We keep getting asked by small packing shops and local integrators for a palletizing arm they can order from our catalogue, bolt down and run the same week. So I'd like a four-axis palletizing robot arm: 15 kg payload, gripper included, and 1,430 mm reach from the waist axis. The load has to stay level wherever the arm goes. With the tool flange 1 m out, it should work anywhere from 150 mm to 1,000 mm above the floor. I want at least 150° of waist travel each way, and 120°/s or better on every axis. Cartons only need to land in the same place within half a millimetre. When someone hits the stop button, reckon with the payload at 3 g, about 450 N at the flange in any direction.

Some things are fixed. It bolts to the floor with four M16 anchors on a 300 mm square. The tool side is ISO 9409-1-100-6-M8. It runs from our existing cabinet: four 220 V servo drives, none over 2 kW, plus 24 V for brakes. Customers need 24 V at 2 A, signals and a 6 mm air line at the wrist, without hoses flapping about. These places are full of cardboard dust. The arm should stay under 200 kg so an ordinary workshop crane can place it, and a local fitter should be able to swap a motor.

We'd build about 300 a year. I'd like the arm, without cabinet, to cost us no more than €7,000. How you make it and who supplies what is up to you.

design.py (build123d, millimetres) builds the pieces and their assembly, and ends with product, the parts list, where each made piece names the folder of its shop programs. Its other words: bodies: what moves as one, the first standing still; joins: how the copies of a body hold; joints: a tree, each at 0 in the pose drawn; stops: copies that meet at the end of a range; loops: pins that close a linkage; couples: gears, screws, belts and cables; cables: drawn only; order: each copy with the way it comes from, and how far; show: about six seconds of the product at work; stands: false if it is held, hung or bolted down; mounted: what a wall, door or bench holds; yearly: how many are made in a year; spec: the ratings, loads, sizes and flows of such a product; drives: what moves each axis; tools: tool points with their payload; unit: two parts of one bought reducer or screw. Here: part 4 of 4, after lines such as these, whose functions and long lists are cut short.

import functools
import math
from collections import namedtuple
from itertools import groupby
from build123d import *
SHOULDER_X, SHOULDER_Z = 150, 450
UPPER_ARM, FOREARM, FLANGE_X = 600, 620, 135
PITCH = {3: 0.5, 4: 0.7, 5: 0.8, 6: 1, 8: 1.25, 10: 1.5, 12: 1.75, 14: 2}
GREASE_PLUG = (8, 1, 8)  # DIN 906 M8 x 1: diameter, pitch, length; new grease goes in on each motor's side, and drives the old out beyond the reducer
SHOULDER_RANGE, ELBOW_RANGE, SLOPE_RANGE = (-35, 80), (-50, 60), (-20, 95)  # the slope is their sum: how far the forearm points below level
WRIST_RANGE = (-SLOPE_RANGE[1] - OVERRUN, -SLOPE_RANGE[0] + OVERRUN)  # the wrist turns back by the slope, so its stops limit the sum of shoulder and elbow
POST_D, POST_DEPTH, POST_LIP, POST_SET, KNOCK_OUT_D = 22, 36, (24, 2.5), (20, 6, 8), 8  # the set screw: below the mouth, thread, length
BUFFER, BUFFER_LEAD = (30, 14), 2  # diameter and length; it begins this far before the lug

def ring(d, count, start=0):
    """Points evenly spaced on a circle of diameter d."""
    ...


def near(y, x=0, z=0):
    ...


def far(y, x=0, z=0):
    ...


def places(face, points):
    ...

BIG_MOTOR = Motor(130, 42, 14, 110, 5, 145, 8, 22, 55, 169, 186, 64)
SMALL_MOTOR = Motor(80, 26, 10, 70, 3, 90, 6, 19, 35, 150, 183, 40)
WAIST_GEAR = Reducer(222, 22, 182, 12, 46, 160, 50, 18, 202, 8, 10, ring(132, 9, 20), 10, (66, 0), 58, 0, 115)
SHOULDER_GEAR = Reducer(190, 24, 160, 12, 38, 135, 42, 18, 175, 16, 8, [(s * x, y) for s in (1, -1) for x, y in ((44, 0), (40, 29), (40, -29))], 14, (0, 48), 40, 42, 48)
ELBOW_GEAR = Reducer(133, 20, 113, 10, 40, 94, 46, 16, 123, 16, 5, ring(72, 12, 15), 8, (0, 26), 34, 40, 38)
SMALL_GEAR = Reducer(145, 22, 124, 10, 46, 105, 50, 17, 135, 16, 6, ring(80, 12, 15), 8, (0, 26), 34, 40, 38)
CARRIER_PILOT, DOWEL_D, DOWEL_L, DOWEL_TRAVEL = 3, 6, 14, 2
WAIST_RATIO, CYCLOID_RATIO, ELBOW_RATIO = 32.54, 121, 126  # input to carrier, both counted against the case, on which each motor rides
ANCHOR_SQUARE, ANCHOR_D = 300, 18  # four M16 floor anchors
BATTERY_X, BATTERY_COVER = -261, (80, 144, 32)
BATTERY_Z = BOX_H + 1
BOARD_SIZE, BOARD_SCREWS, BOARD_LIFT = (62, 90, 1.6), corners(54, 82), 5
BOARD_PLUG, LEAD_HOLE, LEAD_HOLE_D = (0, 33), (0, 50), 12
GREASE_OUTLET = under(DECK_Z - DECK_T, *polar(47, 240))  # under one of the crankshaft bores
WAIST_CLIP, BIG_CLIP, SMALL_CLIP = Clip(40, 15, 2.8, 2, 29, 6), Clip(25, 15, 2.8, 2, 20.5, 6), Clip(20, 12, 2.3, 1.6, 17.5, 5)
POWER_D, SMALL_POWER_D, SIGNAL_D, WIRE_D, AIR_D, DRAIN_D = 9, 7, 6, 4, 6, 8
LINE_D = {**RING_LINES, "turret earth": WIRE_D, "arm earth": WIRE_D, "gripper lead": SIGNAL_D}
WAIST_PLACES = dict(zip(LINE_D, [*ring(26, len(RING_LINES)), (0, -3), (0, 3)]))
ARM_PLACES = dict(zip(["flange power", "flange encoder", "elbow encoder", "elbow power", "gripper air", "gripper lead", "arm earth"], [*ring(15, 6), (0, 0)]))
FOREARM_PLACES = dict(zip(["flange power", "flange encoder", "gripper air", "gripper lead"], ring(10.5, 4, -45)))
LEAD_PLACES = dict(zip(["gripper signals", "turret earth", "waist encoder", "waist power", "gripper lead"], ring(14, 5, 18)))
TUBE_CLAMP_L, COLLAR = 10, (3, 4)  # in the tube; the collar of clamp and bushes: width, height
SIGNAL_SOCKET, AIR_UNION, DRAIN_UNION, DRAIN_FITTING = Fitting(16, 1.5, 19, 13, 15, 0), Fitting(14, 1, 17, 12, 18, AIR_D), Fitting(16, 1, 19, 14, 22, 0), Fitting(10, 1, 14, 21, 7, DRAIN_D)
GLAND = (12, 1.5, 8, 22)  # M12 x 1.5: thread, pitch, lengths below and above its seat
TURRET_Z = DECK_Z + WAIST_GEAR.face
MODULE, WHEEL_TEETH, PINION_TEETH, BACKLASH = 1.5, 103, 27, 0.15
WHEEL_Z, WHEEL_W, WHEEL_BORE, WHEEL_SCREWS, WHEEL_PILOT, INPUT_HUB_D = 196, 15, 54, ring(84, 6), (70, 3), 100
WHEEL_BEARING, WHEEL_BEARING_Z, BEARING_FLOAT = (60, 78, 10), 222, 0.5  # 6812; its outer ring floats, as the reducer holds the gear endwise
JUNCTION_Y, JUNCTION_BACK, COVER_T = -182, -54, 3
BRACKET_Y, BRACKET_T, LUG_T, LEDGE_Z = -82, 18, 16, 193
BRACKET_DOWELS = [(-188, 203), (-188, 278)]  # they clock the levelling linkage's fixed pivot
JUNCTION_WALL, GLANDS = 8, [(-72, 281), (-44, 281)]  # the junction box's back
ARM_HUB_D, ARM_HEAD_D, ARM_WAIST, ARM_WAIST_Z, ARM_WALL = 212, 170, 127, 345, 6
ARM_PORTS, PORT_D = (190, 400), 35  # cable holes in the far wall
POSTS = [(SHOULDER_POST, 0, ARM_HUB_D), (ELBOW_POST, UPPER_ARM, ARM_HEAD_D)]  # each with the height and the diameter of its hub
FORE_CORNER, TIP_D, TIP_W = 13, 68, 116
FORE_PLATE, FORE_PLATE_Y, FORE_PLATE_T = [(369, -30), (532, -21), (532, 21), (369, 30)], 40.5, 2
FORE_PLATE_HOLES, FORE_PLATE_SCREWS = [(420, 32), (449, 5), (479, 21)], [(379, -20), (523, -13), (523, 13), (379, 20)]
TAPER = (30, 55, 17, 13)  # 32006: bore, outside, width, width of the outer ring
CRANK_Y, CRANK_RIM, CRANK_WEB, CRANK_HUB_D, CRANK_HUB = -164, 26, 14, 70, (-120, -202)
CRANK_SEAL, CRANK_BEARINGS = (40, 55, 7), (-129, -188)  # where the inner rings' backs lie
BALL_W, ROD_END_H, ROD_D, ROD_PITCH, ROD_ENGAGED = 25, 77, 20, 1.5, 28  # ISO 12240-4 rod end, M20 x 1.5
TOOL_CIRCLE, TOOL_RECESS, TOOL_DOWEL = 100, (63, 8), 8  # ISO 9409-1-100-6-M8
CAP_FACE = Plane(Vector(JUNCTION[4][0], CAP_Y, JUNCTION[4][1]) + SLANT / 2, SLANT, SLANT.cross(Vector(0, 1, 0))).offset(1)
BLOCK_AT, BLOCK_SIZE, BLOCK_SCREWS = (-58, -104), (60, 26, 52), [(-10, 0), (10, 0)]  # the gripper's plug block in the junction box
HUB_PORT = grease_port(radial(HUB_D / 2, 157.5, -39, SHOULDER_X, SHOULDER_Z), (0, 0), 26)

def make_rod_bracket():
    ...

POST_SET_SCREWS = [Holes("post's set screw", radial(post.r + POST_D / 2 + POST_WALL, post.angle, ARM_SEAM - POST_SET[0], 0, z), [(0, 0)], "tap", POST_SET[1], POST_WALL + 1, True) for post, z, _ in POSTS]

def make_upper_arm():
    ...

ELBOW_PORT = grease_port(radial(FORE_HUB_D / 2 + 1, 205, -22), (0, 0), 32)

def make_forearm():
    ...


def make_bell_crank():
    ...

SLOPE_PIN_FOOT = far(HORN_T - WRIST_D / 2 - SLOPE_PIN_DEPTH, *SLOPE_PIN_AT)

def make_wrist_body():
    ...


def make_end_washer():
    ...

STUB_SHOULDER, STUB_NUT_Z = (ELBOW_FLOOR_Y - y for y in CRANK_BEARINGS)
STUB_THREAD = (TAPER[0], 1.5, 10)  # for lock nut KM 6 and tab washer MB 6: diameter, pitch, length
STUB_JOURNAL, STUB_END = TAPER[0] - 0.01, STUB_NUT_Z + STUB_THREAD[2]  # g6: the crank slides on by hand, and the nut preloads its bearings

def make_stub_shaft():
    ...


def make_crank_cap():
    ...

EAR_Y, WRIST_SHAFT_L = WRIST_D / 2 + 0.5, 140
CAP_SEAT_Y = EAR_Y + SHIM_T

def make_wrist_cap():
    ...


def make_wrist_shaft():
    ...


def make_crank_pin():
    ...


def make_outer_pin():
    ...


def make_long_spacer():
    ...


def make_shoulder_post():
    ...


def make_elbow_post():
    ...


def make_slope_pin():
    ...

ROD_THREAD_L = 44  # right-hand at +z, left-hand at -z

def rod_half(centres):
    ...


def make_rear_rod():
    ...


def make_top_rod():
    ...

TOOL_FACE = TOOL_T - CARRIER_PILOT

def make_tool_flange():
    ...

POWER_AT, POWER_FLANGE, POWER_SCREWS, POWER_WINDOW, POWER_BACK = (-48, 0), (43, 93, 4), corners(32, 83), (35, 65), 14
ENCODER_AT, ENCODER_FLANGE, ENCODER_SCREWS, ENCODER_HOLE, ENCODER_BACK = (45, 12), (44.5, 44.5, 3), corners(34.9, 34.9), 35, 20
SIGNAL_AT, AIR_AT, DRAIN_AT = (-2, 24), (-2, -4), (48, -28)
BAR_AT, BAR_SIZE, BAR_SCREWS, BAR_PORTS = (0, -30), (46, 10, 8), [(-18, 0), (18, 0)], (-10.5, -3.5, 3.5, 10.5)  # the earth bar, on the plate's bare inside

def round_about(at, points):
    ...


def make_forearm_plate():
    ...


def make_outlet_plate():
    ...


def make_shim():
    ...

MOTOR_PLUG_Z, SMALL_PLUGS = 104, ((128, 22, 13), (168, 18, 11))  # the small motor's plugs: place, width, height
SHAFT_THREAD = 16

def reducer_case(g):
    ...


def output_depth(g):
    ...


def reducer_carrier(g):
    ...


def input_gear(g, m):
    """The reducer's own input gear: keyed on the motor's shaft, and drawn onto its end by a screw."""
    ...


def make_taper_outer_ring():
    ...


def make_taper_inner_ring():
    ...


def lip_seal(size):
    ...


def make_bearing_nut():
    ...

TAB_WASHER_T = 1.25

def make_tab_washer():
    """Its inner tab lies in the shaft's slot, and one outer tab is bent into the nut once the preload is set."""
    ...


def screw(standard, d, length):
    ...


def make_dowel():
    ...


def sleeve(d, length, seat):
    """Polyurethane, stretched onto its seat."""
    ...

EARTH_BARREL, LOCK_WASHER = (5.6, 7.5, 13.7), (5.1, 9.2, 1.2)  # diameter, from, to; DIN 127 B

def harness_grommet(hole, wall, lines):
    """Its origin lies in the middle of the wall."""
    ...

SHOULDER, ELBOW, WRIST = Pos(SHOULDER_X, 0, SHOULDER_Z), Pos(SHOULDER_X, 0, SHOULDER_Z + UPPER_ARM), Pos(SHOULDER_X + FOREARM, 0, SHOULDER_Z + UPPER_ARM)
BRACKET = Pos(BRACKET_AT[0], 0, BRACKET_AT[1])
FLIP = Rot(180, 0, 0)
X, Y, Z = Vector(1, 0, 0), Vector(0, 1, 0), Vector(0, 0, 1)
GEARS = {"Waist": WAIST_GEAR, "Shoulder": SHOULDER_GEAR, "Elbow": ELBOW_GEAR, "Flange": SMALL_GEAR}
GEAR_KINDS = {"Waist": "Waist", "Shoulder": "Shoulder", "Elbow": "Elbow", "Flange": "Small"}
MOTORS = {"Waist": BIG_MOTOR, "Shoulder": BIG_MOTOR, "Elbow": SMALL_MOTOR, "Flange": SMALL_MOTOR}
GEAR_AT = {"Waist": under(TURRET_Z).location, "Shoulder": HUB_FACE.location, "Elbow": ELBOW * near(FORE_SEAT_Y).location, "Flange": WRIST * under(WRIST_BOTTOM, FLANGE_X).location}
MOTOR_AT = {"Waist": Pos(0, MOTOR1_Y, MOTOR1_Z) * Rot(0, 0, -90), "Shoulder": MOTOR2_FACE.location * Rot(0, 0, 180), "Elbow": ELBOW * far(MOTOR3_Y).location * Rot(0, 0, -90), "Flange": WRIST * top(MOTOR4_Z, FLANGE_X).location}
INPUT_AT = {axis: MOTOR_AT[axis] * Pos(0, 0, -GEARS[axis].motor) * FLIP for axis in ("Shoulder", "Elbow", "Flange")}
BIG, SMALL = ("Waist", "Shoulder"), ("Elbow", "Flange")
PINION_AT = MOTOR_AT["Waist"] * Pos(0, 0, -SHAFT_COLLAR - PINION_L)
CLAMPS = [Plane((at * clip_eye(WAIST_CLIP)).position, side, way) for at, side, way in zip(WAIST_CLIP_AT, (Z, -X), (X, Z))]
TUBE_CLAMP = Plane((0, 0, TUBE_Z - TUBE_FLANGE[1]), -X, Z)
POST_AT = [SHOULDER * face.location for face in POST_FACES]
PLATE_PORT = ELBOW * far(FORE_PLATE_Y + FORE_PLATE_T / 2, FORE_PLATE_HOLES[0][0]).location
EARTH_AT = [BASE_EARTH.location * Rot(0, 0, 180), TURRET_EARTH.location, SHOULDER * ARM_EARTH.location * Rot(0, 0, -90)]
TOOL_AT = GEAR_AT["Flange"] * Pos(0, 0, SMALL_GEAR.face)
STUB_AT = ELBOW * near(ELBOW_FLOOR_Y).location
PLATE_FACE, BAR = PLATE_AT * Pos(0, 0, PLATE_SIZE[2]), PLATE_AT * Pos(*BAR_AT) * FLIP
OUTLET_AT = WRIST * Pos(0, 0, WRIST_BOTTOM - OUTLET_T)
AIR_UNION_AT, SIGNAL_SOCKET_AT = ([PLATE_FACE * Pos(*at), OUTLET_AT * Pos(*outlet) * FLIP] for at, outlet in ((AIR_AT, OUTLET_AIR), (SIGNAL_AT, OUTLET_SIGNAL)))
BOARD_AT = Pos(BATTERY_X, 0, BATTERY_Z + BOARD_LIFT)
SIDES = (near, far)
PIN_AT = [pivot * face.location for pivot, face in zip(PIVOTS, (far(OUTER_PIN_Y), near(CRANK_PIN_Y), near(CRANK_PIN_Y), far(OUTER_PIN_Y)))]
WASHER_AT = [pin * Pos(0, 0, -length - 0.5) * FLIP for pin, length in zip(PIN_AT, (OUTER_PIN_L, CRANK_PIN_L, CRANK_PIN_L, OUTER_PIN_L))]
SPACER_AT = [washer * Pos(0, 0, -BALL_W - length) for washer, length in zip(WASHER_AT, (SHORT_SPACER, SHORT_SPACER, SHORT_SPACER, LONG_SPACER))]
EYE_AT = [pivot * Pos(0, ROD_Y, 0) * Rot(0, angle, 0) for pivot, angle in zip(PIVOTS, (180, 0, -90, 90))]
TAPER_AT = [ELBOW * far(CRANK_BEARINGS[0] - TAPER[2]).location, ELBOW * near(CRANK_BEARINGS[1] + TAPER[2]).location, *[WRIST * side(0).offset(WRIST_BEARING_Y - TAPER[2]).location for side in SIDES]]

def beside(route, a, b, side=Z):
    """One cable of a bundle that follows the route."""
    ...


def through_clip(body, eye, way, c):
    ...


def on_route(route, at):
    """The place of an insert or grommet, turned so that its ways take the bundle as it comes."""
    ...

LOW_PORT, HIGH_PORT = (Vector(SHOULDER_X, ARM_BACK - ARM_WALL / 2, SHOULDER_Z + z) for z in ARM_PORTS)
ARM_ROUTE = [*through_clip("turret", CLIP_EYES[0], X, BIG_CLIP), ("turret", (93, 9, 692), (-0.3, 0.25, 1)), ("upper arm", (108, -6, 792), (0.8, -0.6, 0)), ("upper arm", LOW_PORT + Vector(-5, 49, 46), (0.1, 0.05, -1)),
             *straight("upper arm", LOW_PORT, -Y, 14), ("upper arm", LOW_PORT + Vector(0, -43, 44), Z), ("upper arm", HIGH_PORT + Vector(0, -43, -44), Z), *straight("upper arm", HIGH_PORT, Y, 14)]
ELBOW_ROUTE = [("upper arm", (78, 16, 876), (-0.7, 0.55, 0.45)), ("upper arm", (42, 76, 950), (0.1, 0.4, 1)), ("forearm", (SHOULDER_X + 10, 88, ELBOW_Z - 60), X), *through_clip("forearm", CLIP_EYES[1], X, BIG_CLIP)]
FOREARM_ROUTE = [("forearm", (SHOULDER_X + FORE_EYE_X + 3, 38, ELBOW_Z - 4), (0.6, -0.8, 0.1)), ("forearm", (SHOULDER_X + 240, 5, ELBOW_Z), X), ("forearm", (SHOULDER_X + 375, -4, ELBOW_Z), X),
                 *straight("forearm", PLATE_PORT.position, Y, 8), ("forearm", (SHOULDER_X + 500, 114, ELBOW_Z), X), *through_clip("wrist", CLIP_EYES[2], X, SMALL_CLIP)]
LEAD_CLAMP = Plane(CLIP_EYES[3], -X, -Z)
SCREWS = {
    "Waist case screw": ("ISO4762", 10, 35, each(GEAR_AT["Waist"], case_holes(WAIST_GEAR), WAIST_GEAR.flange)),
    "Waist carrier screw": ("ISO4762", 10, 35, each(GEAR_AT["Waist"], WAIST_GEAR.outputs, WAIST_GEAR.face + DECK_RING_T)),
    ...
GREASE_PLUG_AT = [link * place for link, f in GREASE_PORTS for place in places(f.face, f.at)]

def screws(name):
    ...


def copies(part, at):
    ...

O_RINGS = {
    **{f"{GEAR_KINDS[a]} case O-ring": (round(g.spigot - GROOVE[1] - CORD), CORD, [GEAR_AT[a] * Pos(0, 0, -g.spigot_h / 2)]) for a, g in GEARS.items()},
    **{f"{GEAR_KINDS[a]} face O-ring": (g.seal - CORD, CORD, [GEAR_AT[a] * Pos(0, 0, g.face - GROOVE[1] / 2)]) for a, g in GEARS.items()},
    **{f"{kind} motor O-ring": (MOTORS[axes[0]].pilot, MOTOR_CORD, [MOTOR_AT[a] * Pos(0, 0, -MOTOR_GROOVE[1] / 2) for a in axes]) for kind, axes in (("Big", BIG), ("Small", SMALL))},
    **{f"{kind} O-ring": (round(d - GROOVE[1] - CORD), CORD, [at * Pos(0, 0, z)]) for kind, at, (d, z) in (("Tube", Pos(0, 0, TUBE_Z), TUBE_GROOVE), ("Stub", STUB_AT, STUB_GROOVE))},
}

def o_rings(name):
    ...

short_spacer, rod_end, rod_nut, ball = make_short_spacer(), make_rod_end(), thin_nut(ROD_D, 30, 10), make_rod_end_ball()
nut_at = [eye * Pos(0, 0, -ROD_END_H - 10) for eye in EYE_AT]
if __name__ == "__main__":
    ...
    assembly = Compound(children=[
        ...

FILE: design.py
        GEAR_AT["Flange"] * reducer_case(SMALL_GEAR),  # Small reducer case-1
        GEAR_AT["Flange"] * reducer_carrier(SMALL_GEAR),  # Small reducer carrier-1
        INPUT_AT["Flange"] * input_gear(SMALL_GEAR, SMALL_MOTOR),  # Small reducer input-1
        *copies(make_dowel(), [*[GEAR_AT[a] * Pos(*g.dowel, g.face - DOWEL_L / 2) for a, g in GEARS.items()], *places(near(BRACKET_Y + DOWEL_L / 2), BRACKET_DOWELS)]),  # Dowel
        SHOULDER * make_upper_arm(),  # Upper arm-1
        *copies(harness_grommet(PORT_D, ARM_WALL, ARM_PLACES), [on_route(ARM_ROUTE, port) for port in (LOW_PORT, HIGH_PORT)]),  # Arm grommet
        POST_AT[0] * make_shoulder_post(),  # Shoulder post-1
        POST_AT[1] * make_elbow_post(),  # Elbow post-1
        *copies(sleeve(*BUFFER, POST_D), [at * Pos(0, 0, post.lever - BUFFER_LEAD) for at, (post, *_) in zip(POST_AT, POSTS)]),  # Buffer
        WRIST * SLOPE_PIN_FOOT.location * make_slope_pin(),  # Slope pin-1
        STUB_AT * make_stub_shaft(),  # Stub shaft-1
        STUB_AT * Pos(0, 0, STUB_NUT_Z) * make_tab_washer(),  # Tab washer-1
        STUB_AT * Pos(0, 0, STUB_NUT_Z + TAB_WASHER_T) * make_bearing_nut(),  # Bearing nut-1
        ELBOW * make_forearm(),  # Forearm-1
        *copies(make_forearm_plate(), [ELBOW * side(0).offset(FORE_PLATE_Y).location for side in SIDES]),  # Forearm plate
        on_route(FOREARM_ROUTE, PLATE_PORT.position) * harness_grommet(FORE_PLATE_HOLES[0][1], FORE_PLATE_T, FOREARM_PLACES),  # Plate grommet-1
        ELBOW * make_bell_crank(),  # Bell crank-1
        ELBOW * near(CRANK_HUB[1]).location * make_crank_cap(),  # Crank cap-1
        *copies(make_taper_outer_ring(), TAPER_AT),  # Taper outer ring
        *copies(make_taper_inner_ring(), TAPER_AT),  # Taper inner ring

        *copies(lip_seal(CRANK_SEAL), [ELBOW * far(CRANK_HUB[0] - CRANK_SEAL[2]).location, *[WRIST * side(0).offset(TIP_W / 2 - CRANK_SEAL[2]).location for side in SIDES]]),  # Pivot seal
        BRACKET * make_rod_bracket(),  # Rod bracket-1
        *copies(make_outer_pin(), PIN_AT[::3]),  # Outer pin
        *copies(make_crank_pin(), PIN_AT[1:3]),  # Crank pin
        SPACER_AT[0] * short_spacer,  # Bracket spacer-1
        *copies(short_spacer, SPACER_AT[1:3]),  # Crank spacer
        SPACER_AT[3] * make_long_spacer(),  # Horn spacer-1
        *copies(make_end_washer(), [*WASHER_AT, PINION_AT * FLIP]),  # End washer
        *copies(rod_end, EYE_AT[1::2]),  # Right-hand rod end
        *copies(rod_end, EYE_AT[::2]),  # Left-hand rod end
        *copies(ball, EYE_AT[1::2]),  # Right-hand ball
        *copies(ball, EYE_AT[::2]),  # Left-hand ball
        *copies(rod_nut, nut_at[1::2]),  # Right-hand nut
        *copies(rod_nut, nut_at[::2]),  # Left-hand nut
        EYE_AT[1] * Pos(0, 0, -UPPER_ARM / 2) * make_rear_rod(),  # Rear rod-1
        EYE_AT[3] * Pos(0, 0, -FOREARM / 2) * make_top_rod(),  # Top rod-1
        WRIST * make_wrist_body(),  # Wrist body-1
        WRIST * far(0).location * make_wrist_shaft(),  # Wrist shaft-1
        *copies(make_shim(), [WRIST * side(0).offset(EAR_Y).location for side in SIDES]),  # Shim
        *copies(make_wrist_cap(), [WRIST * side(0).offset(CAP_SEAT_Y).location for side in SIDES]),  # Wrist cap
        OUTLET_AT * make_outlet_plate(),  # Outlet plate-1
        TOOL_AT * make_tool_flange(),  # Tool flange-1
        *copies(screw("ISO4026", GREASE_PLUG[0], GREASE_PLUG[2]), GREASE_PLUG_AT),  # Grease plug
        *o_rings("Waist case O-ring"),  # Waist case O-ring
        *o_rings("Shoulder case O-ring"),  # Shoulder case O-ring
        *o_rings("Elbow case O-ring"),  # Elbow case O-ring
        *o_rings("Small case O-ring"),  # Small case O-ring
        *o_rings("Waist face O-ring"),  # Waist face O-ring
        *o_rings("Shoulder face O-ring"),  # Shoulder face O-ring
        *o_rings("Elbow face O-ring"),  # Elbow face O-ring
        *o_rings("Small face O-ring"),  # Small face O-ring
        *o_rings("Big motor O-ring"),  # Big motor O-ring
        *o_rings("Small motor O-ring"),  # Small motor O-ring
        *o_rings("Tube O-ring"),  # Tube O-ring
        *o_rings("Stub O-ring"),  # Stub O-ring
        *screws("Waist case screw"),  # Waist case screw
        *screws("Waist carrier screw"),  # Waist carrier screw
        *screws("Tube screw"),  # Tube screw
        *screws("Centre gear screw"),  # Centre gear screw
        *screws("Pinion screw"),  # Pinion screw
        *screws("Big motor screw"),  # Big motor screw
        *screws("Small motor screw"),  # Small motor screw
        *screws("Shoulder input screw"),  # Shoulder input screw
        *screws("Small input screw"),  # Small input screw
        *screws("Shoulder case screw"),  # Shoulder case screw
        *screws("Shoulder screw"),  # Shoulder screw
        *screws("Elbow case screw"),  # Elbow case screw
        *screws("Small case screw"),  # Small case screw
        *screws("Elbow screw"),  # Elbow screw
        *screws("Tool flange screw"),  # Tool flange screw
        *screws("Bracket screw"),  # Bracket screw
        *screws("Pin screw"),  # Pin screw
        *screws("Pin end screw"),  # Pin end screw
        *screws("Crank cap screw"),  # Crank cap screw
        *screws("Wrist cap screw"),  # Wrist cap screw
        *screws("Forearm plate screw"),  # Forearm plate screw
        *screws("Turret cover screw"),  # Turret cover screw
        *screws("Cable cap screw"),  # Cable cap screw
        *screws("Plug block screw"),  # Plug block screw
        *screws("Stop screw"),  # Stop screw
        *screws("Stop pin screw"),  # Stop pin screw
        *screws("Shoulder post screw"),  # Shoulder post screw
        *screws("Elbow post screw"),  # Elbow post screw
        *screws("Slope pin screw"),  # Slope pin screw
        *screws("Bottom plate screw"),  # Bottom plate screw
        *screws("Mast screw"),  # Mast screw
        *screws("Connector plate screw"),  # Connector plate screw
        *screws("Socket screw"),  # Socket screw
        *screws("Encoder socket screw"),  # Encoder socket screw
        *screws("Earth bar screw"),  # Earth bar screw
        *screws("Outlet plate screw"),  # Outlet plate screw
        *screws("Board screw"),  # Board screw
        *screws("Battery cover screw"),  # Battery cover screw
        *screws("Waist clip screw"),  # Waist clip screw
        *screws("Turret clip screw"),  # Turret clip screw
        *screws("Forearm clip screw"),  # Forearm clip screw
        *screws("Wrist clip screw"),  # Wrist clip screw
        *screws("Earth screw"),  # Earth screw
    ])

# ================================================================ the product
YELLOW, BLACK = "#f5a81c paint", "#2e2e30 paint"


def made(folder, material, finish, **more):
    return {"folder": folder, "material": material, "finish": finish, **more}


def bought(name, material, finish, grams, *threads):
    return {"bought": name, "material": material, "finish": finish, "grams": grams, **({"threads": list(threads)} if threads else {})}


def thread(d, start, end, at=(0, 0), male=False, pitch=None, **more):
    return {"male": male, "d": d, "pitch": pitch or PITCH[d], "from": [*at, start], "to": [*at, end], **more}


def motor_pieces(kind, m, name, grams):
    parts = {"housing": ("aluminium", "#242426 paint"), "stator": ("electrical steel and copper", "copper"), "brake": ("steel", "blackened steel"), "encoder": ("plastic", "green plastic"), "rotor": ("steel", "ground steel")}
    return {f"{kind} motor {part}": bought(name, *look, g, *[thread(6, -m.shaft_length, SHAFT_THREAD - m.shaft_length)] * (part == "rotor")) for (part, look), g in zip(parts.items(), grams)}


def reducer_pieces(kind, g, name, grams, *input_threads):
    return {f"{kind} reducer case": bought(name, "steel", YELLOW, grams[0]),
            f"{kind} reducer carrier": bought(name, "steel", "ground steel", grams[1], *[thread(g.output_screw, g.face, g.face - output_depth(g), p) for p in g.outputs]),
            f"{kind} reducer input": bought(name, "steel", "ground steel", grams[2], *input_threads)}


def fitting_piece(name, f, grams):
    return bought(name, "brass", "nickel", grams, thread(f.thread, 0, -f.tail, male=True, pitch=f.pitch))


def rod_pieces(hand):
    name, side = f"female rod end M20 x 1.5, {hand}-hand, bore 20, 42.5 kN", hand.title() + "-hand"
    return {f"{side} rod end": bought(name, "zinc steel", YELLOW, 286, thread(ROD_D, -ROD_END_H, 33 - ROD_END_H, pitch=ROD_PITCH, hand=hand)),
            f"{side} ball": bought(name, "bearing steel", "chrome", 94),
            f"{side} nut": bought(f"thin hexagon nut M20 x 1.5, {hand}-hand, ISO 8675", "steel", "zinc steel", 35, thread(ROD_D, 0, 10, pitch=ROD_PITCH, hand=hand))}


def rod_threads(centres):
    return [thread(ROD_D, s * rod_half(centres), s * (rod_half(centres) - ROD_THREAD_L), male=True, pitch=ROD_PITCH, hand=hand) for s, hand in ((1, "right"), (-1, "left"))]


PAINTED_OVER = ("Shoulder screw", "Elbow screw", "Bracket screw", "Pin screw", "Crank cap screw", "Wrist cap screw")
BLACKENED = ("Forearm plate screw", "Turret cover screw", "Battery cover screw", "Big motor screw", "Small motor screw", "Connector plate screw", "Stop screw")
TAPER_NAME, GEAR_BEARING_NAME = "taper roller bearing 32006, 30 x 55 x 17", "ball bearing 6812, 60 x 78 x 10"
PIECES = {
    "Base": made("base", "cast iron", BLACK),
    "Turret": made("turret", "ductile iron", YELLOW),
    "Rod bracket": made("rod_bracket", "ductile iron", YELLOW),
    "Upper arm": made("upper_arm", "ductile iron", YELLOW),
    "Forearm": made("forearm", "aluminium A356", YELLOW),  # the three aluminium castings are heat-treated to T6 before they are machined
    "Bell crank": made("bell_crank", "aluminium A356", YELLOW),
    "Wrist body": made("wrist_body", "aluminium A356", YELLOW),
    "Connector plate": made("connector_plate", "mild steel S235", BLACK),
    "Bottom plate": made("bottom_plate", "mild steel S235", BLACK),
    "Cable mast": made("cable_mast", "mild steel S235", BLACK),
    "Turret cover": made("turret_cover", "mild steel S235", "#3a3a3c paint"),
    "Cable cap": made("cable_cap", "mild steel S235", BLACK),
    "Forearm plate": made("forearm_plate", "mild steel S235", BLACK),
    "Outlet plate": made("outlet_plate", "mild steel S235", BLACK),
    **{f"{kind} gasket": made(f"{kind.lower()}_gasket", "foam", "black rubber") for kind in ("Plate", "Cover", "Cap", "Battery")},
    "Shim": made("shim", "stainless steel 304", "steel"),
    "Stop pin": made("stop_pin", "structural steel S355", "blackened steel"),
    "Shoulder post": made("shoulder_post", "structural steel S355", "blackened steel"),
    "Elbow post": made("elbow_post", "structural steel S355", "blackened steel"),
    "Slope pin": made("slope_pin", "alloy steel 42CrMo4", "blackened steel"),  # bar that is sold hardened and tempered (+QT, 30 HRC)
    "Battery cover": made("battery_cover", "aluminium 6061-T6", BLACK),
    "Battery board": made("battery_board", "FR4", "green plastic"),
    "Cable tube": made("cable_tube", "steel C45", "blackened steel"),
    "Centre gear": made("centre_gear", "case-hardening steel 16MnCr5", "ground steel"),
    "Waist pinion": made("waist_pinion", "case-hardening steel 16MnCr5", "ground steel"),
    "End washer": made("end_washer", "steel C45", YELLOW),
    "Stub shaft": made("stub_shaft", "alloy steel 42CrMo4", YELLOW, threads=[thread(TAPER[0], STUB_END, STUB_NUT_Z, male=True, pitch=STUB_THREAD[1])]),
    "Crank cap": made("crank_cap", "aluminium 6061-T6", YELLOW),
    "Wrist cap": made("wrist_cap", "steel C45", YELLOW),
    "Wrist shaft": made("wrist_shaft", "alloy steel 42CrMo4", "ground steel"),
    "Outer pin": made("outer_pin", "alloy steel 42CrMo4", YELLOW),
    "Crank pin": made("crank_pin", "alloy steel 42CrMo4", YELLOW),
    "Bracket spacer": made("short_spacer", "steel C45", "zinc steel"),
    "Crank spacer": made("short_spacer", "steel C45", "blackened steel"),
    "Horn spacer": made("long_spacer", "steel C45", "blackened steel"),
    "Rear rod": made("rear_rod", "steel C45", YELLOW, threads=rod_threads(UPPER_ARM)),
    "Top rod": made("top_rod", "steel C45", YELLOW, threads=rod_threads(FOREARM)),
    "Tool flange": made("tool_flange", "steel C45", "blackened steel"),
    **motor_pieces("Big", BIG_MOTOR, "AC servo motor 130 square, 2 kW, 6.4 N m, 3000 rpm, 220 V 11 A, with shaft seal, 24 V 12 N m brake and 17-bit multi-turn encoder", (2100, 3200, 1100, 100, 1900)),
    **motor_pieces("Small", SMALL_MOTOR, "AC servo motor 80 square, 750 W, 2.4 N m, 3000 rpm, 220 V 4.5 A, with shaft seal, 24 V 4 N m brake and 17-bit multi-turn encoder", (800, 1250, 500, 80, 770)),
    **reducer_pieces("Waist", WAIST_GEAR, "hollow cycloidal reducer, frame 50C, 222 mm, 32.54 to 1, 490 N m, emergency limit at least 2000 N m", (5600, 8000, 1000), *[thread(6, TURRET_Z - WHEEL_Z, TURRET_Z - WHEEL_Z + 12, p) for p in WHEEL_SCREWS]),
    **reducer_pieces("Shoulder", SHOULDER_GEAR, "cycloidal reducer, frame 40E, 190 mm, 121 to 1, 412 N m, emergency limit at least 2000 N m", (3500, 5500, 300)),
    **reducer_pieces("Elbow", ELBOW_GEAR, "cycloidal reducer, frame 25N, 133 mm, 126 to 1, 245 N m, emergency limit at least 800 N m", (1500, 2100, 200)),
    **reducer_pieces("Small", SMALL_GEAR, "cycloidal reducer, frame 20E, 145 mm, 121 to 1, 167 N m, emergency limit at least 800 N m", (1900, 2600, 200)),
    **rod_pieces("right"),
    **rod_pieces("left"),
    "Taper outer ring": bought(TAPER_NAME, "bearing steel 100Cr6", "ground steel", 56),
    "Taper inner ring": bought(TAPER_NAME, "bearing steel 100Cr6", "ground steel", 114),
    "Gear bearing outer ring": bought(GEAR_BEARING_NAME, "bearing steel 100Cr6", "ground steel", 50),
    "Gear bearing inner ring": bought(GEAR_BEARING_NAME, "bearing steel 100Cr6", "ground steel", 55),
    "Bearing nut": bought("bearing lock nut KM 6, M30 x 1.5, DIN 981", "steel", "blackened steel", 43, thread(TAPER[0], 0, 7, pitch=STUB_THREAD[1])),
    "Tab washer": bought("tab washer MB 6, DIN 5406", "steel", "steel", 8),
    "Tube seal": bought("shaft seal 50 x 72 x 8, NBR", "rubber NBR", "black rubber", 30),
    "Pivot seal": bought("shaft seal 40 x 55 x 7, NBR", "rubber NBR", "black rubber", 14),
    "Key": bought("parallel key DIN 6885 A 6 x 6 x 22", "steel C45", "steel", 6),
    "Dowel": {"bought": f"ISO2338 {DOWEL_D}x{DOWEL_L}"},
    "Standoff": bought("hexagon standoff M3 x 5, male and female", "brass", "brass", 1, thread(3, 0, -6, male=True), thread(3, BOARD_LIFT, BOARD_LIFT - 4.5)),
    "Stop sleeve": bought("polyurethane rubber sleeve 22 x 15.5 x 14, 90 Shore A", "polyurethane rubber", "black rubber", 3),
    "Buffer": bought("polyurethane rubber sleeve 30 x 21.5 x 14, 90 Shore A", "polyurethane rubber", "black rubber", 6),
    "Grease plug": bought("taper screw plug DIN906 M8x1, steel, hexagon socket 4", "steel", YELLOW, 2.5, thread(GREASE_PLUG[0], 0, -GREASE_PLUG[2], male=True, pitch=GREASE_PLUG[1], taper="1:16")),
    "Vent": bought("breather vent M8", "PA6", "black plastic", 2, thread(8, 0, -8, male=True)),
    "Vent nut": {"bought": "ISO4035 M8"},
    "Power socket": bought("rectangular modular connector, size 10 B, bulkhead housing with gasket, keyed, 500 V: 6 poles of 40 A, 6 of 16 A, 8 of 10 A, leading earth contacts for 10 mm2", "aluminium", "grey paint", 230),
    "Encoder socket": bought("flanged circular connector MS3102 24-28, with gasket, keyed, 200 V, 24 poles of 13 A", "aluminium", "zinc steel", 80),
    "Signal socket": fitting_piece("circular connector M12 A, 8 pins, panel, front mount M16 x 1.5, 30 V, 2 A", SIGNAL_SOCKET, 24),
    "Air union": fitting_piece("push-in bulkhead union M14 x 1, 6 mm tube, 10 bar", AIR_UNION, 26),
    "Drain union": fitting_piece("push-in bulkhead union M16 x 1, 8 mm tube, with blanking plug", DRAIN_UNION, 36),
    "Drain fitting": fitting_piece("push-in fitting M10 x 1, 8 mm tube, straight, with sealing ring", DRAIN_FITTING, 14),
    "Cable gland": {"bought": f"GLAND M{GLAND[0]}"},
    "Earth bar": bought("earth terminal bar, four ways of 10 mm2, for protective earth", "brass", "brass", 28),
    "Earth terminal": bought("crimp ring terminal M5, bare, 4-6 mm2, for protective earth", "copper, tinned", "tin", 1.4),
    "Lock washer": bought("spring lock washer DIN 127 B, M5", "spring steel", "zinc steel", 0.4),
    "Plug block": bought("sensor and valve distributor with four keyed M12 sockets, 24 V 2 A, IP67", "PA6", "grey plastic", 110, *[thread(4, 0, -10, p) for p in BLOCK_SCREWS]),
    **{f"{kind} cable clip": bought(f"rubber-lined P-clip DIN 3016, {c.d} x {c.width}", "steel", "zinc steel", grams) for kind, c, grams in (("Waist", WAIST_CLIP, 26), ("Big", BIG_CLIP, 18.5), ("Small", SMALL_CLIP, 10))},
    "Cable clamp": bought("slit rubber cable clamp, 40 across, twelve ways", "rubber NBR", "black rubber", 16),
    "Tube bush": bought("cable guard bush for a 42 bore, polyurethane rubber", "polyurethane rubber", "black rubber", 6),
    "Guide bush": bought("cable guard bush for a 40 bore, polyurethane rubber", "polyurethane rubber", "black rubber", 5),
    "Tube clamp": bought("slit rubber cable clamp with collar, for a 42 bore, twelve ways", "rubber NBR", "black rubber", 20),
    "Arm insert": bought("slit rubber cable clamp, 25 across, seven ways", "rubber NBR", "black rubber", 6),
    "Lead insert": bought("slit rubber cable clamp, 25 across, five ways", "rubber NBR", "black rubber", 7),
    "Wrist insert": bought("slit rubber cable clamp, 20 across, four ways", "rubber NBR", "black rubber", 3),
    "Arm grommet": bought("slit rubber grommet for a 35 hole in a wall of 6, seven ways", "rubber NBR", "black rubber", 13),
    "Lead grommet": bought("slit rubber grommet 12 x 4 x 8, gripping its cable", "rubber NBR", "black rubber", 2),
    "Plate grommet": bought("slit rubber grommet for a 32 hole in a wall of 2, four ways", "rubber NBR", "black rubber", 8),
    **{name: {"bought": f"ORING {bore}x{cord}", "material": "rubber NBR"} for name, (bore, cord, _) in O_RINGS.items()},
    **{name: {"bought": f"{standard} M{d}x{length}", "finish": YELLOW if name in PAINTED_OVER else "blackened steel" if name in BLACKENED else "zinc steel"} for name, (standard, d, length, _) in SCREWS.items()},
}


def some(name, *numbers):
    """Copies by their numbers; all of a screw's if none is given."""
    return [f"{name}-{k}" for k in numbers or range(1, len(SCREWS[name][3]) + 1)]


def run(name, first, count):
    return some(name, *range(first, first + count))


def motor_of(axis):
    """The copies of one drive's motor: its standing parts, its rotor, its key, its O-ring and its screws."""
    kind, k = ("Big", BIG.index(axis) + 1) if axis in BIG else ("Small", SMALL.index(axis) + 1)
    return ([f"{kind} motor {part}-{k}" for part in ("housing", "stator", "brake", "encoder")], f"{kind} motor rotor-{k}", f"Key-{list(MOTORS).index(axis) + 1}", f"{kind} motor O-ring-{k}", run(f"{kind} motor screw", 4 * k - 3, 4))


def reducer_of(axis):
    """The copies of one drive's reducer: case, carrier, input, the two O-rings, the dowel, and the case's screws."""
    kind = GEAR_KINDS[axis]
    return (*[f"{kind} {part}-1" for part in ("reducer case", "reducer carrier", "reducer input", "case O-ring", "face O-ring")], f"Dowel-{list(GEARS).index(axis) + 1}", some(f"{kind} case screw"))


INPUT_SCREW = {"Waist": "Pinion screw-1", "Shoulder": "Shoulder input screw-1", "Elbow": "Small input screw-1", "Flange": "Small input screw-2"}
PINS, SPACERS = ["Outer pin-1", "Crank pin-1", "Crank pin-2", "Outer pin-2"], ["Bracket spacer-1", "Crank spacer-1", "Crank spacer-2", "Horn spacer-1"]
BALLS = ["Left-hand ball-1", "Right-hand ball-1", "Left-hand ball-2", "Right-hand ball-2"]


def drive_side(axis):
    standing, _, _, seal, motor_screws = motor_of(axis)
    case, _, _, case_seal, _, _, case_screws = reducer_of(axis)
    return [*standing, seal, *motor_screws, case, case_seal, *case_screws]


def output_side(axis):
    _, carrier, _, _, seal, pin, _ = reducer_of(axis)
    return [carrier, seal, pin]


def rotor_side(axis):
    return [*motor_of(axis)[1:3], INPUT_SCREW[axis], *(["Waist pinion-1", "End washer-5"] if axis == "Waist" else [reducer_of(axis)[2]])]


def pivot(k):
    return [PINS[k], SPACERS[k], BALLS[k], f"End washer-{k + 1}", f"Pin end screw-{k + 1}", *run("Pin screw", 3 * k + 1, 3)]


def earth(k):
    return [f"{name}-{k}" for name in ("Earth terminal", "Lock washer", "Earth screw")]


# Each clip with the rubber in it, and its screw.
CLIPS = {**{name: [f"Waist cable clip-{k + 1}", rubber, f"Waist clip screw-{k + 1}"] for k, (name, rubber) in enumerate((("base", "Cable clamp-1"), ("head", "Cable clamp-2"), ("guide", "Guide bush-1")))},
         "arm": ["Big cable clip-1", "Arm insert-1", "Turret clip screw-1"], "lead": ["Big cable clip-3", "Lead insert-1", "Turret clip screw-2"],
         "forearm": ["Big cable clip-2", "Arm insert-2", "Forearm clip screw-1"], "wrist": ["Small cable clip-1", "Wrist insert-1", "Wrist clip screw-1"]}


def post(axis, k):
    return [f"{axis} post-1", f"Buffer-{k}", f"{axis} post screw-1"]


def tie(name, k):
    return [f"{name}-1", *[f"{hand}-hand {part}-{k}" for hand in ("Right", "Left") for part in ("rod end", "nut")]]


BODIES = {
    "base": ["Base-1", *output_side("Waist")],
    "turret": ["Turret-1", *drive_side("Waist"), *drive_side("Shoulder"), "Gear bearing outer ring-1", "Tube seal-1", *some("Stop screw"), "Turret cover-1", "Cover gasket-1", *some("Turret cover screw"), "Vent-1", "Vent nut-1",
               "Cable cap-1", "Cap gasket-1", *some("Cable cap screw"), "Plug block-1", *some("Plug block screw"), "Rod bracket-1", *some("Bracket screw"), *some("Dowel", 5, 6), *pivot(0), *some("Cable gland", 1, 2),
               "Cable mast-1", *some("Mast screw"), *CLIPS["head"], *CLIPS["guide"], *CLIPS["arm"], *CLIPS["lead"], *some("Grease plug", 1, 2), *earth(2)],
    "centre gear": ["Centre gear-1", "Waist reducer input-1", "Gear bearing inner ring-1", *some("Centre gear screw")],
    "upper arm": ["Upper arm-1", *output_side("Shoulder"), *output_side("Elbow"), *some("Shoulder screw"), *some("Grease plug", 3, 5), "Stub shaft-1", "Stub O-ring-1", *some("Elbow screw"), *some("Taper inner ring", 1, 2),
                  "Tab washer-1", "Bearing nut-1", *some("Arm grommet", 1, 2), *post("Shoulder", 1), *post("Elbow", 2), *earth(3)],
    "forearm": ["Forearm-1", *drive_side("Elbow"), *some("Forearm plate", 1, 2), *some("Forearm plate screw"), *some("Taper outer ring", 3, 4), *some("Pivot seal", 2, 3), "Grease plug-4",
                "Plate grommet-1", *CLIPS["forearm"]],
    "crank": ["Bell crank-1", "Crank cap-1", *some("Crank cap screw"), *some("Taper outer ring", 1, 2), "Pivot seal-1", *pivot(1), *pivot(2)],
    "rear rod": tie("Rear rod", 1),
    "top rod": tie("Top rod", 2),
    "wrist": ["Wrist body-1", *drive_side("Flange"), "Wrist shaft-1", *some("Wrist cap", 1, 2), *some("Wrist cap screw"), *some("Taper inner ring", 3, 4), *some("Shim", 1, 2), *pivot(3), "Grease plug-6",
              "Slope pin-1", "Slope pin screw-1", *CLIPS["wrist"], "Outlet plate-1", *some("Outlet plate screw"), "Air union-2", "Signal socket-2"],
    "flange": ["Tool flange-1", *output_side("Flange"), *some("Tool flange screw"), "Grease plug-7"],
    **{f"{axis.lower()} rotor": rotor_side(axis) for axis in MOTORS},
}


def hinge(name, on, moves, at, axis, **more):
    return {"name": name, "type": "hinge", "on": on, "moves": moves, "at": at.position, "axis": axis, **more}


# The shoulder counts forward from upright: 10 to 125 degrees above the horizontal.
# The elbow counts downward from square to the upper arm; with the shoulder at 32 the forearm goes from +18 to -92 degrees.
JOINTS = [
    hinge("waist", "base", "turret", GEAR_AT["Waist"], Z, range=[-170, 170]),
    hinge("shoulder", "turret", "upper arm", GEAR_AT["Shoulder"], Y, range=SHOULDER_RANGE, after={"elbow": SLOPE_RANGE[0] - SHOULDER_RANGE[0]}),
    hinge("elbow", "upper arm", "forearm", GEAR_AT["Elbow"], Y, range=ELBOW_RANGE, after={"shoulder": 32}),
    hinge("crank", "upper arm", "crank", ELBOW * Pos(0, CRANK_Y, 0), Y),
    hinge("rear rod", "turret", "rear rod", EYE_AT[0], Y),
    hinge("top rod", "crank", "top rod", EYE_AT[2], Y),
    hinge("wrist", "forearm", "wrist", WRIST, Y, range=WRIST_RANGE),
    hinge("flange", "wrist", "flange", GEAR_AT["Flange"], Z, range=[-360, 360]),
    hinge("centre gear", "turret", "centre gear", Pos(0, 0, WHEEL_BEARING_Z), Z),
    *[hinge(f"{axis.lower()} rotor", on, f"{axis.lower()} rotor", MOTOR_AT[axis], way) for axis, on, way in zip(MOTORS, ("turret", "turret", "forearm", "wrist"), (Z, Y, Y, Z))],
]


def put(names, way, travel=60):
    return {"put": [names] if isinstance(names, str) else list(names), "from": way, "travel": travel}


def group(name, *steps):
    return {"group": name, "steps": [{"put": [steps[0]] if isinstance(steps[0], str) else steps[0]}, *steps[1:]]}


def reducer_group(axis, out, *more):
    case, carrier, gear, case_seal, face_seal, pin, _ = reducer_of(axis)
    return group(f"{axis.lower()} reducer", [case, carrier, gear], put(case_seal, -out, 30), put(face_seal, out, 10), put(pin, out, 15), *more)


def motor_group(axis, *more):
    standing, rotor, key, seal, _ = motor_of(axis)
    turn = Plane(MOTOR_AT[axis])
    return group(f"{axis.lower()} motor", [*standing, rotor], put(seal, -turn.z_dir, 70), put(key, turn.x_dir, 15), *more)


def fit_drive(axis, out):
    """A solid reducer goes in from the output side and its motor from the other."""
    return [reducer_group(axis, out), put(f"@{axis.lower()} reducer", out, 90), put(reducer_of(axis)[6], out, 70),
            motor_group(axis), put(f"@{axis.lower()} motor", -out, 140), put(motor_of(axis)[4], -out, 200), put(INPUT_SCREW[axis], out, 80)]


def rod_group(name, k, way):
    ends = [step for hand, s in (("Right", 1), ("Left", -1)) for step in (put(f"{hand}-hand nut-{k}", s * way), put([f"{hand}-hand rod end-{k}", f"{hand}-hand ball-{k}"], s * way))]
    return group(name.lower(), f"{name}-1", *ends)


def fit_pin(k, way):
    return [put(PINS[k], way, 90), put(run("Pin screw", 3 * k + 1, 3), way, 30), put(SPACERS[k], -way)]


def lock_eye(k, way):
    return [put(f"End washer-{k + 1}", way, 10), put(f"Pin end screw-{k + 1}", way, 20)]


def fit_rod(name, k, way, outer, inner, swing):
    """The rod goes onto its outer pin and swings in behind the crank; its crank pin follows."""
    onto_pin = {**put(f"@{name.lower()}", -Y), "turn": {"at": EYE_AT[outer].position, "axis": Y, "angle": swing}}
    return [rod_group(name, k, way), onto_pin, *lock_eye(outer, -Y), put(SPACERS[inner], Z), *fit_pin(inner, -Y)[:2], *lock_eye(inner, Y)]


def fit_clip(name, along, way, travel=30, slide=None):
    clip, rubber, fixing = CLIPS[name]
    return [group(f"{name} clip", clip, put(rubber, along, 20)), put(f"@{name} clip", slide or way, travel), put(fixing, way, travel)]


def fit_post(axis, k):
    pillar, buffer, fixing = post(axis, k)
    return [group(f"{axis.lower()} post", pillar, put(buffer, -Y, 100)), put(f"@{axis.lower()} post", Y, 50), put(fixing, POST_SET_SCREWS[k - 1].face.z_dir, 20)]


ORDER = [
    group("waist", "Turret-1", put(some("Cable gland", 1, 2), Y, 250), put("Tube seal-1", -Z, 120),
          reducer_group("Waist", -Z, put("Centre gear-1", Z), put(some("Centre gear screw"), Z), put(["Gear bearing inner ring-1", "Gear bearing outer ring-1"], Z, 20)),
          put("@waist reducer", -Z, 120), put(reducer_of("Waist")[6], -Z), put(some("Stop screw"), -Z),
          group("base", "Base-1", group("stop", "Stop pin-1", put("Stop sleeve-1", Z, 20)), put("@stop", Z, 70), put("Stop pin screw-1", -X, 120), *fit_clip("base", X, -Z, 100), *[put(name, -Z, 100) for name in earth(1)],
                put("Lead grommet-1", Z, 15), put(run("Standoff", 1, 4), Z, 12), put("Battery board-1", Z, 10), put(some("Board screw"), Z, 10), put("Battery gasket-1", Z, 40), put("Battery cover-1", Z, 40), put(some("Battery cover screw"), Z, 45)),
          put("@base", -Z, 80), put(some("Waist carrier screw"), -Z), put("Drain fitting-1", -Z, 100),
          group("tube", "Cable tube-1", put("Tube O-ring-1", Z, 180)), put("@tube", -Z, 260), put(some("Tube screw"), -Z), put("Tube bush-1", Z, 20),
          put("Tube clamp-1", -Z, 100), put("Bottom plate-1", -Z, 20), put(some("Bottom plate screw"), -Z, 25)),
    {"put": ["@waist"]},
    motor_group("Waist", put("Waist pinion-1", -Z), put("End washer-5", -Z, 10), put("Pinion screw-1", -Z, 25)),
    put("@waist motor", Z, 330), put(motor_of("Waist")[4], Z, 200),  # to change it later, lift it off its pilot and give it a quarter turn, so that it clears the shoulder motor
    *fit_drive("Shoulder", -Y),
    group("mast", "Cable mast-1", *fit_clip("guide", Z, Y, slide=-X), *fit_clip("head", Z, Y, slide=-X), *fit_clip("arm", X, -Y), *fit_clip("lead", Z, Y)), put("@mast", Z, 150), put(some("Mast screw"), Y, 30),
    put("Grease plug-1", Z, 15), put("Grease plug-2", HUB_PORT.face.z_dir, 15), *[put(name, Z, 20) for name in earth(2)],
    group("arm", "Upper arm-1", put(some("Arm grommet", 1, 2), Y, 20), *fit_post("Shoulder", 1), *fit_post("Elbow", 2), *[put(name, Y, 20) for name in earth(3)]),
    put("@arm", -Y, 80), put(some("Shoulder screw"), -Y, 80), put("Grease plug-3", -Y, 60),
    group("forearm", "Forearm-1", *fit_drive("Elbow", -Y), put("Grease plug-4", ELBOW_PORT.face.z_dir, 15), *fit_clip("forearm", X, Y),
          *[put(name, way, 50) for k, way in ((0, -Y), (1, Y)) for name in ([f"Taper outer ring-{k + 3}", f"Taper inner ring-{k + 3}"], f"Pivot seal-{k + 2}")],
          *[step for k, way in ((0, -Y), (1, Y)) for step in (put(f"Forearm plate-{k + 1}", way, 10), put(run("Forearm plate screw", 4 * k + 1, 4), way, 20))], put("Plate grommet-1", Y, 15)),
    put("@forearm", Y, 90), group("stub", "Stub shaft-1", put("Stub O-ring-1", Y, 15), put("Grease plug-5", -Y, 15)), put("@stub", -Y), put(some("Elbow screw"), -Y, 110),
    group("crank", "Bell crank-1", put(["Taper outer ring-1", "Taper inner ring-1"], Y), put("Pivot seal-1", Y, 20), put(["Taper outer ring-2", "Taper inner ring-2"], -Y)),
    put("@crank", -Y, 110), put("Tab washer-1", -Y), put("Bearing nut-1", -Y), put("Crank cap-1", -Y, 10), put(some("Crank cap screw"), -Y, 20),
    put(some("Dowel", 5, 6), -Y, 20), group("bracket", "Rod bracket-1", *fit_pin(0, Y)), put("@bracket", -Y, 130), put(some("Bracket screw"), -Y),
    *fit_rod("Rear rod", 1, Z, 0, 1, -12),
    group("wrist", "Wrist body-1", *fit_pin(3, Y), *fit_drive("Flange", -Z), put("Grease plug-6", Z, 15), put("Slope pin-1", Y, 160), put("Slope pin screw-1", Z, 20), *fit_clip("wrist", X, Y),
          put("Tool flange-1", -Z, 20), put(some("Tool flange screw"), -Z), put("Grease plug-7", -X, 15),
          group("outlet", "Outlet plate-1", put(["Air union-2", "Signal socket-2"], -Z, 30)), put("@outlet", -Z, 100), put(some("Outlet plate screw"), -Z, 100)),
    put("@wrist", X, 100), put("Wrist shaft-1", -Y, 160),
    *[step for k, way in ((0, -Y), (1, Y)) for step in (put(f"Shim-{k + 1}", way, 20), put(f"Wrist cap-{k + 1}", way, 40), put(run("Wrist cap screw", 3 * k + 1, 3), way, 20))],
    *fit_rod("Top rod", 2, X, 3, 2, 12),
    put("Plug block-1", -Y, 120), put(some("Plug block screw"), Z, 25), put("Cover gasket-1", -Y, 15),
    group("cover", "Turret cover-1", put("Vent-1", -Y, 15), put("Vent nut-1", Y, 15)), put("@cover", -Y, 15), put(some("Turret cover screw"), -Y, 20),
    put("Cap gasket-1", CAP_FACE.z_dir, 6), put("Cable cap-1", CAP_FACE.z_dir, 6), put(some("Cable cap screw"), CAP_FACE.z_dir, 14),
    group("sockets", "Connector plate-1", put(["Power socket-1", "Encoder socket-1"], -X), put([*some("Socket screw"), *some("Encoder socket screw")], -X, 40), put(["Signal socket-1", "Air union-1", "Drain union-1"], -X),
          put("Earth bar-1", X, 30), put(some("Earth bar screw"), X, 30)),
    put("Plate gasket-1", -X, 15), put("@sockets", -X), put(some("Connector plate screw"), -X, 20),
]

# Rails, all from the control cabinet through the sockets at the back of the base:
#   motor phases: one servo drive for each motor, 220 V; waist and shoulder 11 A rated and 33 A peak on the 40 A poles, elbow and flange 4.5 A and 13.5 A on the 16 A poles
#   brakes: 24 V supply, 2.2 A in all, one relay output each, on the 10 A poles; they close without current
#   encoders: 5 V from each drive, 0.15 A each; with the cabinet off, 3.6 V and 0.2 mA from the fused cell on the battery board
#   gripper: 24 V, 2 A, and six signals, by way of the plug block in the turret's junction box; air at 6 bar in a 6 mm hose; both end under the wrist
# Each motor has a power cable (three phases, earth and the brake's pair: 4 x 1.5 + 2 x 0.5 mm2 for the big motors, 4 x 0.75 + 2 x 0.34 for the small)
# and a shielded encoder cable (5 V, data, battery; the winding's thermistor reports through the encoder). Both run unbroken from the socket to the motor's plug.
# Earth: from the power socket's leading contact to the bar on the connector plate, and from there by 4 mm2 wires to screws of their own in base, turret and upper arm;
# each motor's frame by its earth core, and through its bare seat the forearm and the wrist.
# Each drive limits its motor's current and trips on overload; a 16 A breaker guards the mains.
# The stop buttons on cabinet and pendant open two contactors, which cut the drives and the brakes' rail.
# In the closed base the harness lies still, between a clamp in the rear box and one in the tube's lower mouth. From there it rises straight along the waist's axis,
# greased and through two guard bushes, to the clamp at the mast's head: the waist's 170 degrees twist 0.5 m, which is 340 degrees a metre.
# All its lines are robot torsion cable, rated for 270 degrees in half a metre, and are clamped with 5 mm of slack, of which the twist takes 1.5


def cable(d, *parts, finish="black rubber"):
    return {"d": d, "finish": finish, "through": [[body, Vector(at), Vector(way).normalized()] for part in parts for body, at, way in part]}


def on_plate(at, depth):
    """A cable's end inside the connector plate."""
    return ("base", (PLATE_FACE * Pos(*at, -depth)).position, X)


def on_bar(k):
    return ("base", (BAR * Pos(BAR_PORTS[k], 0, BAR_SIZE[2])).position, X)

SOURCES = {**{f"{axis.lower()} power": on_plate((POWER_AT[0] + u, v), POWER_BACK) for axis, u, v in (("Waist", 8, -22), ("Shoulder", -8, -16), ("Elbow", 8, 4), ("Flange", -8, 4))},
           **{f"{axis.lower()} encoder": on_plate(at, ENCODER_BACK) for axis, at in zip(("Waist", "Shoulder", "Elbow", "Flange"), round_about(ENCODER_AT, ring(14, 4, -45)[::-1]))},
           "gripper signals": on_plate(SIGNAL_AT, SIGNAL_SOCKET.tail), "gripper air": on_plate(AIR_AT, AIR_UNION.tail), "turret earth": on_bar(1), "arm earth": on_bar(2)}
RISE_R, RUN_Z = 42, 28
WAIST_ROUTE = [*through_clip("base", CLAMPS[0].origin, X, WAIST_CLIP), ("base", (-RISE_R, 0, RUN_Z), X), ("base", (0, 0, RUN_Z + RISE_R), Z), ("base", TUBE_CLAMP.origin + Z * TUBE_CLAMP_L, Z),
               *through_clip("turret", CLAMPS[1].origin, Z, WAIST_CLIP)]


def through_waist(name):
    return [SOURCES[name], *beside(WAIST_ROUTE, *WAIST_PLACES[name])]


def on_turret(*points):
    return [("turret", at, way) for at, way in points]


def down_mast(name):
    """Through the clip on the mast's far side."""
    return beside(through_clip("turret", LEAD_CLAMP.origin, LEAD_CLAMP.z_dir, BIG_CLIP), *LEAD_PLACES[name], LEAD_CLAMP.x_dir)


def over_mast(name, x, y):
    """Up through the waist, and over in a half round to come down at (x, y)."""
    route = through_waist(name)
    start = route[-1][1]
    end = Vector(x, y, start.Z)
    return [*route, *on_turret(((start + end) / 2 + Z * (end - start).length / 2, end - start), (end, -Z))]


def backward(route):
    return [(body, at, -way) for body, at, way in route[::-1]]


def through_gland(k, way):
    """Between the outside and the plug block's back."""
    x, z = GLANDS[k]
    return [("turret", (x, y, z), way) for y in (BLOCK_AT[1] + BLOCK_SIZE[1] / 2, JUNCTION_BACK + GLAND[3])[::round(way.Y)]]


def to_elbow(name):
    return beside(ARM_ROUTE + ELBOW_ROUTE, *ARM_PLACES[name])


def to_wrist(name):
    return [*to_elbow(name), *beside(FOREARM_ROUTE, *FOREARM_PLACES[name])]


def u_turn(start, end):
    """Joins a cable that runs along +x to a plug that it enters along -x."""
    (body, a, _), b = start[-1], end[0][1]
    b = Vector(a.X, b.Y, b.Z)
    return [*start, (body, (a + b) / 2 + X * (b - a).length / 2, b - a), (body, b, -X), *end]


def down_into(route, at, f):
    """The route goes straight on, and bends down into the back of a fitting."""
    (body, last, _), end = route[-1], (at * Pos(0, 0, -f.tail)).position
    return [*route, (body, (end.X - (last.Z - end.Z), (last.Y + end.Y) / 2, last.Z), X), (body, end, -Z)]


def plug(axis, body, at, way):
    """A cable's end on its motor's plug, from the motor's own coordinates."""
    motor = Plane(MOTOR_AT[axis])
    return [(body, motor.from_local_coords(at), motor.from_local_coords(way) - motor.origin)]


def small_plug(axis, body, k, way):
    z, w, h = SMALL_PLUGS[k]
    return plug(axis, body, Vector(0, SMALL_MOTOR.square / 2 + h / 2, z) - way * (h if way.Y else w) / 2, way)


POWER_PLUG, ENCODER_PLUG = Vector(0, BIG_MOTOR.square / 2 + 46.5, MOTOR_PLUG_Z), Vector(0, BIG_MOTOR.square / 2 + 10, MOTOR_PLUG_Z - 34)
EARTH_ENDS = [(at * Pos(EARTH_BARREL[2], 0, EARTH_BARREL[0] / 2)).position for at in EARTH_AT]
EARTH_CONTACT = on_plate((POWER_AT[0], BAR_AT[1]), POWER_BACK)
GREEN, BLUE = "green plastic", "blue plastic"
CABLES = [
    cable(POWER_D, over_mast("waist power", 2, 62), down_mast("waist power"), on_turret(((50, 40, 420), (0.3, 0, -1)), ((84, 38, 358), (0.9, 0.2, -0.3))), plug("Waist", "turret", POWER_PLUG + X * 12.5, -X)),
    cable(SIGNAL_D, over_mast("waist encoder", 8, 74), down_mast("waist encoder"), on_turret(((49, 50, 430), (0.15, 0, -1)), ((52, 42, 320), (0.1, -0.1, -1)), ((73, 62, 280), (0.4, 1, -0.1))), plug("Waist", "turret", ENCODER_PLUG, Z)),
    cable(POWER_D, through_waist("shoulder power"), on_turret(((12, 42, 632), (0.45, 1, 0)), ((52, 80, 582), (0.6, 0.15, -0.8))), plug("Shoulder", "turret", POWER_PLUG + X * 12.5, -X)),
    cable(SIGNAL_D, through_waist("shoulder encoder"), on_turret(((13, 30, 620), (0.2, 1, 0)), ((50, 48, 585), (0.6, -0.1, -0.8)), ((122, 26, 525), X)), plug("Shoulder", "turret", ENCODER_PLUG, Z)),
    *[cable(LINE_D[name], through_waist(name), u_turn(to_elbow(name), small_plug("Elbow", "forearm", k, -Y))) for k, name in enumerate(("elbow power", "elbow encoder"))],
    *[cable(LINE_D[name], through_waist(name), to_wrist(name), [("wrist", (SHOULDER_X + FOREARM + x, y, 1110), (-0.2, -0.15, 1))], small_plug("Flange", "wrist", k, X))
      for k, (name, x, y) in enumerate((("flange power", 96, 80), ("flange encoder", 94, 90)))],
    cable(SIGNAL_D, over_mast("gripper signals", -24, 56), down_mast("gripper signals"), on_turret(((-28, 26, 430), -Z), ((-45, 24, 325), (-0.5, -0.1, -1))), through_gland(0, -Y)),
    cable(SIGNAL_D, through_gland(1, Y), on_turret(((-32, 13, 325), (0.3, 0.1, 1)), ((-20, 22, 425), Z), ((-16, 30, 470), (0.3, 0.3, 1))), backward(down_mast("gripper lead")), on_turret(((-32, 24, 600), (-0.1, -0.2, 1)), ((4, 14, 654), X)),
          down_into(to_wrist("gripper lead"), SIGNAL_SOCKET_AT[1], SIGNAL_SOCKET)),
    cable(AIR_D, through_waist("gripper air"), down_into(to_wrist("gripper air"), AIR_UNION_AT[1], AIR_UNION), finish=BLUE),
    cable(DRAIN_D, [on_plate(DRAIN_AT, DRAIN_UNION.tail), ("base", (-150, -50, 22), X), ("base", (-66, -42, 18), (1, 0.05, 0)), ("base", GREASE_OUTLET.offset(DRAIN_FITTING.front).origin, Z)], finish="white plastic"),
    cable(WIRE_D, [("base", BOARD_AT.position + Vector(*BOARD_PLUG, 12), Y), ("base", (BATTERY_X, LEAD_HOLE[1], BATTERY_Z + 1), -Z), ("base", (BATTERY_X, LEAD_HOLE[1], 118), -Z), ("base", (BATTERY_X, 30, 100), -Y),
                   ("base", (BATTERY_X, -22, 96), -Y), ("base", on_plate((ENCODER_AT[0], ENCODER_AT[1] + 13), ENCODER_BACK)[1], -X)]),
    cable(WIRE_D, [EARTH_CONTACT, ("base", (EARTH_CONTACT[1] + on_bar(0)[1]) / 2 + X * 20, -Y), ("base", on_bar(0)[1], -X)], finish=GREEN),
    cable(WIRE_D, [on_bar(3), ("base", EARTH_ENDS[0], X)], finish=GREEN),
    cable(WIRE_D, over_mast("turret earth", -10, 84), down_mast("turret earth"), on_turret(((-68, 66, 425), (-0.1, 0, -1)), ((-74, 48, 290), (-0.1, -0.25, -1)), (EARTH_ENDS[1], (-1, 0, -0.25))), finish=GREEN),
    cable(WIRE_D, through_waist("arm earth"), beside(ARM_ROUTE, *ARM_PLACES["arm earth"]), [("upper arm", HIGH_PORT + Vector(0, 25, -16), -Z), ("upper arm", EARTH_ENDS[2], -Z)], finish=GREEN),
]


product = {
    "name": "Four-axis palletizing robot arm, 15 kg, 1430 mm",
    "yearly": 300,
    "pieces": PIECES,
    "bodies": BODIES,
    "joins": [
        *[[f"Taper outer ring-{k}", "Bell crank-1" if k < 3 else "Forearm-1", "press"] for k in (1, 2, 3, 4)],
        ["Pivot seal-1", "Bell crank-1", "press"], ["Pivot seal-2", "Forearm-1", "press"], ["Pivot seal-3", "Forearm-1", "press"], ["Tube seal-1", "Turret-1", "press"],
        ["Gear bearing inner ring-1", "Centre gear-1", "press"],
        *[[reducer_of(axis)[5], reducer_of(axis)[1], "press"] for axis in GEARS], *[[pin, "Turret-1", "press"] for pin in some("Dowel", 5, 6)],
        ["Tube bush-1", "Cable tube-1", "press"], ["Tube clamp-1", "Cable tube-1", "press"], *[[clip, rubber, "clamp"] for clip, rubber, _ in CLIPS.values()],
        ["Arm grommet-1", "Upper arm-1", "press"], ["Arm grommet-2", "Upper arm-1", "press"], ["Plate grommet-1", "Forearm plate-2", "press"],
        ["Stop sleeve-1", "Stop pin-1", "press"], ["Buffer-1", "Shoulder post-1", "press"], ["Buffer-2", "Elbow post-1", "press"],
    ],
    "joints": JOINTS,
    "stops": [{"joint": "wrist", "at": end, "between": ["Slope pin-1", "Forearm-1"]} for end in WRIST_RANGE],
    "loops": [{"between": ["rear rod", "crank"], "at": EYE_AT[1].position, "axis": Y}, {"between": ["top rod", "wrist"], "at": EYE_AT[3].position, "axis": Y}],
    "couples": [
        {"follows": "centre gear", "drive": "waist", "ratio": -WAIST_RATIO, "between": ["Waist reducer input-1", "Waist reducer carrier-1"], "unit": True},
        {"follows": "waist rotor", "drive": "centre gear", "ratio": -WHEEL_TEETH / PINION_TEETH, "between": ["Waist pinion-1", "Centre gear-1"]},
        *[{"follows": f"{axis.lower()} rotor", "drive": axis.lower(), "ratio": ratio, "between": [reducer_of(axis)[2], reducer_of(axis)[1]], "unit": True}
          for axis, ratio in (("Shoulder", CYCLOID_RATIO), ("Elbow", -ELBOW_RATIO), ("Flange", CYCLOID_RATIO))],
    ],
    # Rated: the motor's torque x ratio x 0.8, or the reducer's rating if that is less. Peak: the reducer's limit for starting and stopping. Speed: 3000 rpm over the ratio.
    # A reducer's rating is the mean torque for its life. At full stretch with 15 kg the shoulder's carries some 520 N m, which its motor (620 N m) holds;
    # there the controller lengthens the ramps to half a second, to stay under the peak.
    "drives": [{"joint": axis.lower(), "by": [motor_of(axis)[0][1], motor_of(axis)[1]], "rated": rated, "peak": peak, "speed": speed, "brake": True}
               for axis, rated, peak, speed in (("Waist", 490, 1225, 140), ("Shoulder", 412, 1029, 148), ("Elbow", 240, 612, 142), ("Flange", 167, 412, 148))],
    "tools": [{"on": "Tool flange-1", "at": (TOOL_AT * Pos(0, 0, TOOL_FACE)).position, "payload_kg": 15}],
    "cables": CABLES,
    "order": ORDER,
    "show": [
        {"move": {"waist": -60, "shoulder": 45, "elbow": 5}, "seconds": 1.3},
        {"move": {"shoulder": 5, "elbow": -10}, "seconds": 0.9},
        {"move": {"waist": 110, "flange": -200}, "seconds": 1.5},
        {"move": {"shoulder": 62, "elbow": -35}, "seconds": 1.1},
        {"move": {"waist": 0, "shoulder": 0, "elbow": 0, "flange": 0}, "seconds": 1.5},
    ],
    "stands": False,
    "mounted": ["Base-1"],
    "spec": {"grams": 173000,
             "mates": [["Tool flange-1", f"PCD {TOOL_CIRCLE}"], ["Base-1", f"holes {ANCHOR_SQUARE}"]],
             "loads": [{"on": "Tool flange-1", "newtons": 450, "way": way} for way in (-Z, X, Y)]},  # the payload at 3 g, in an emergency stop
}
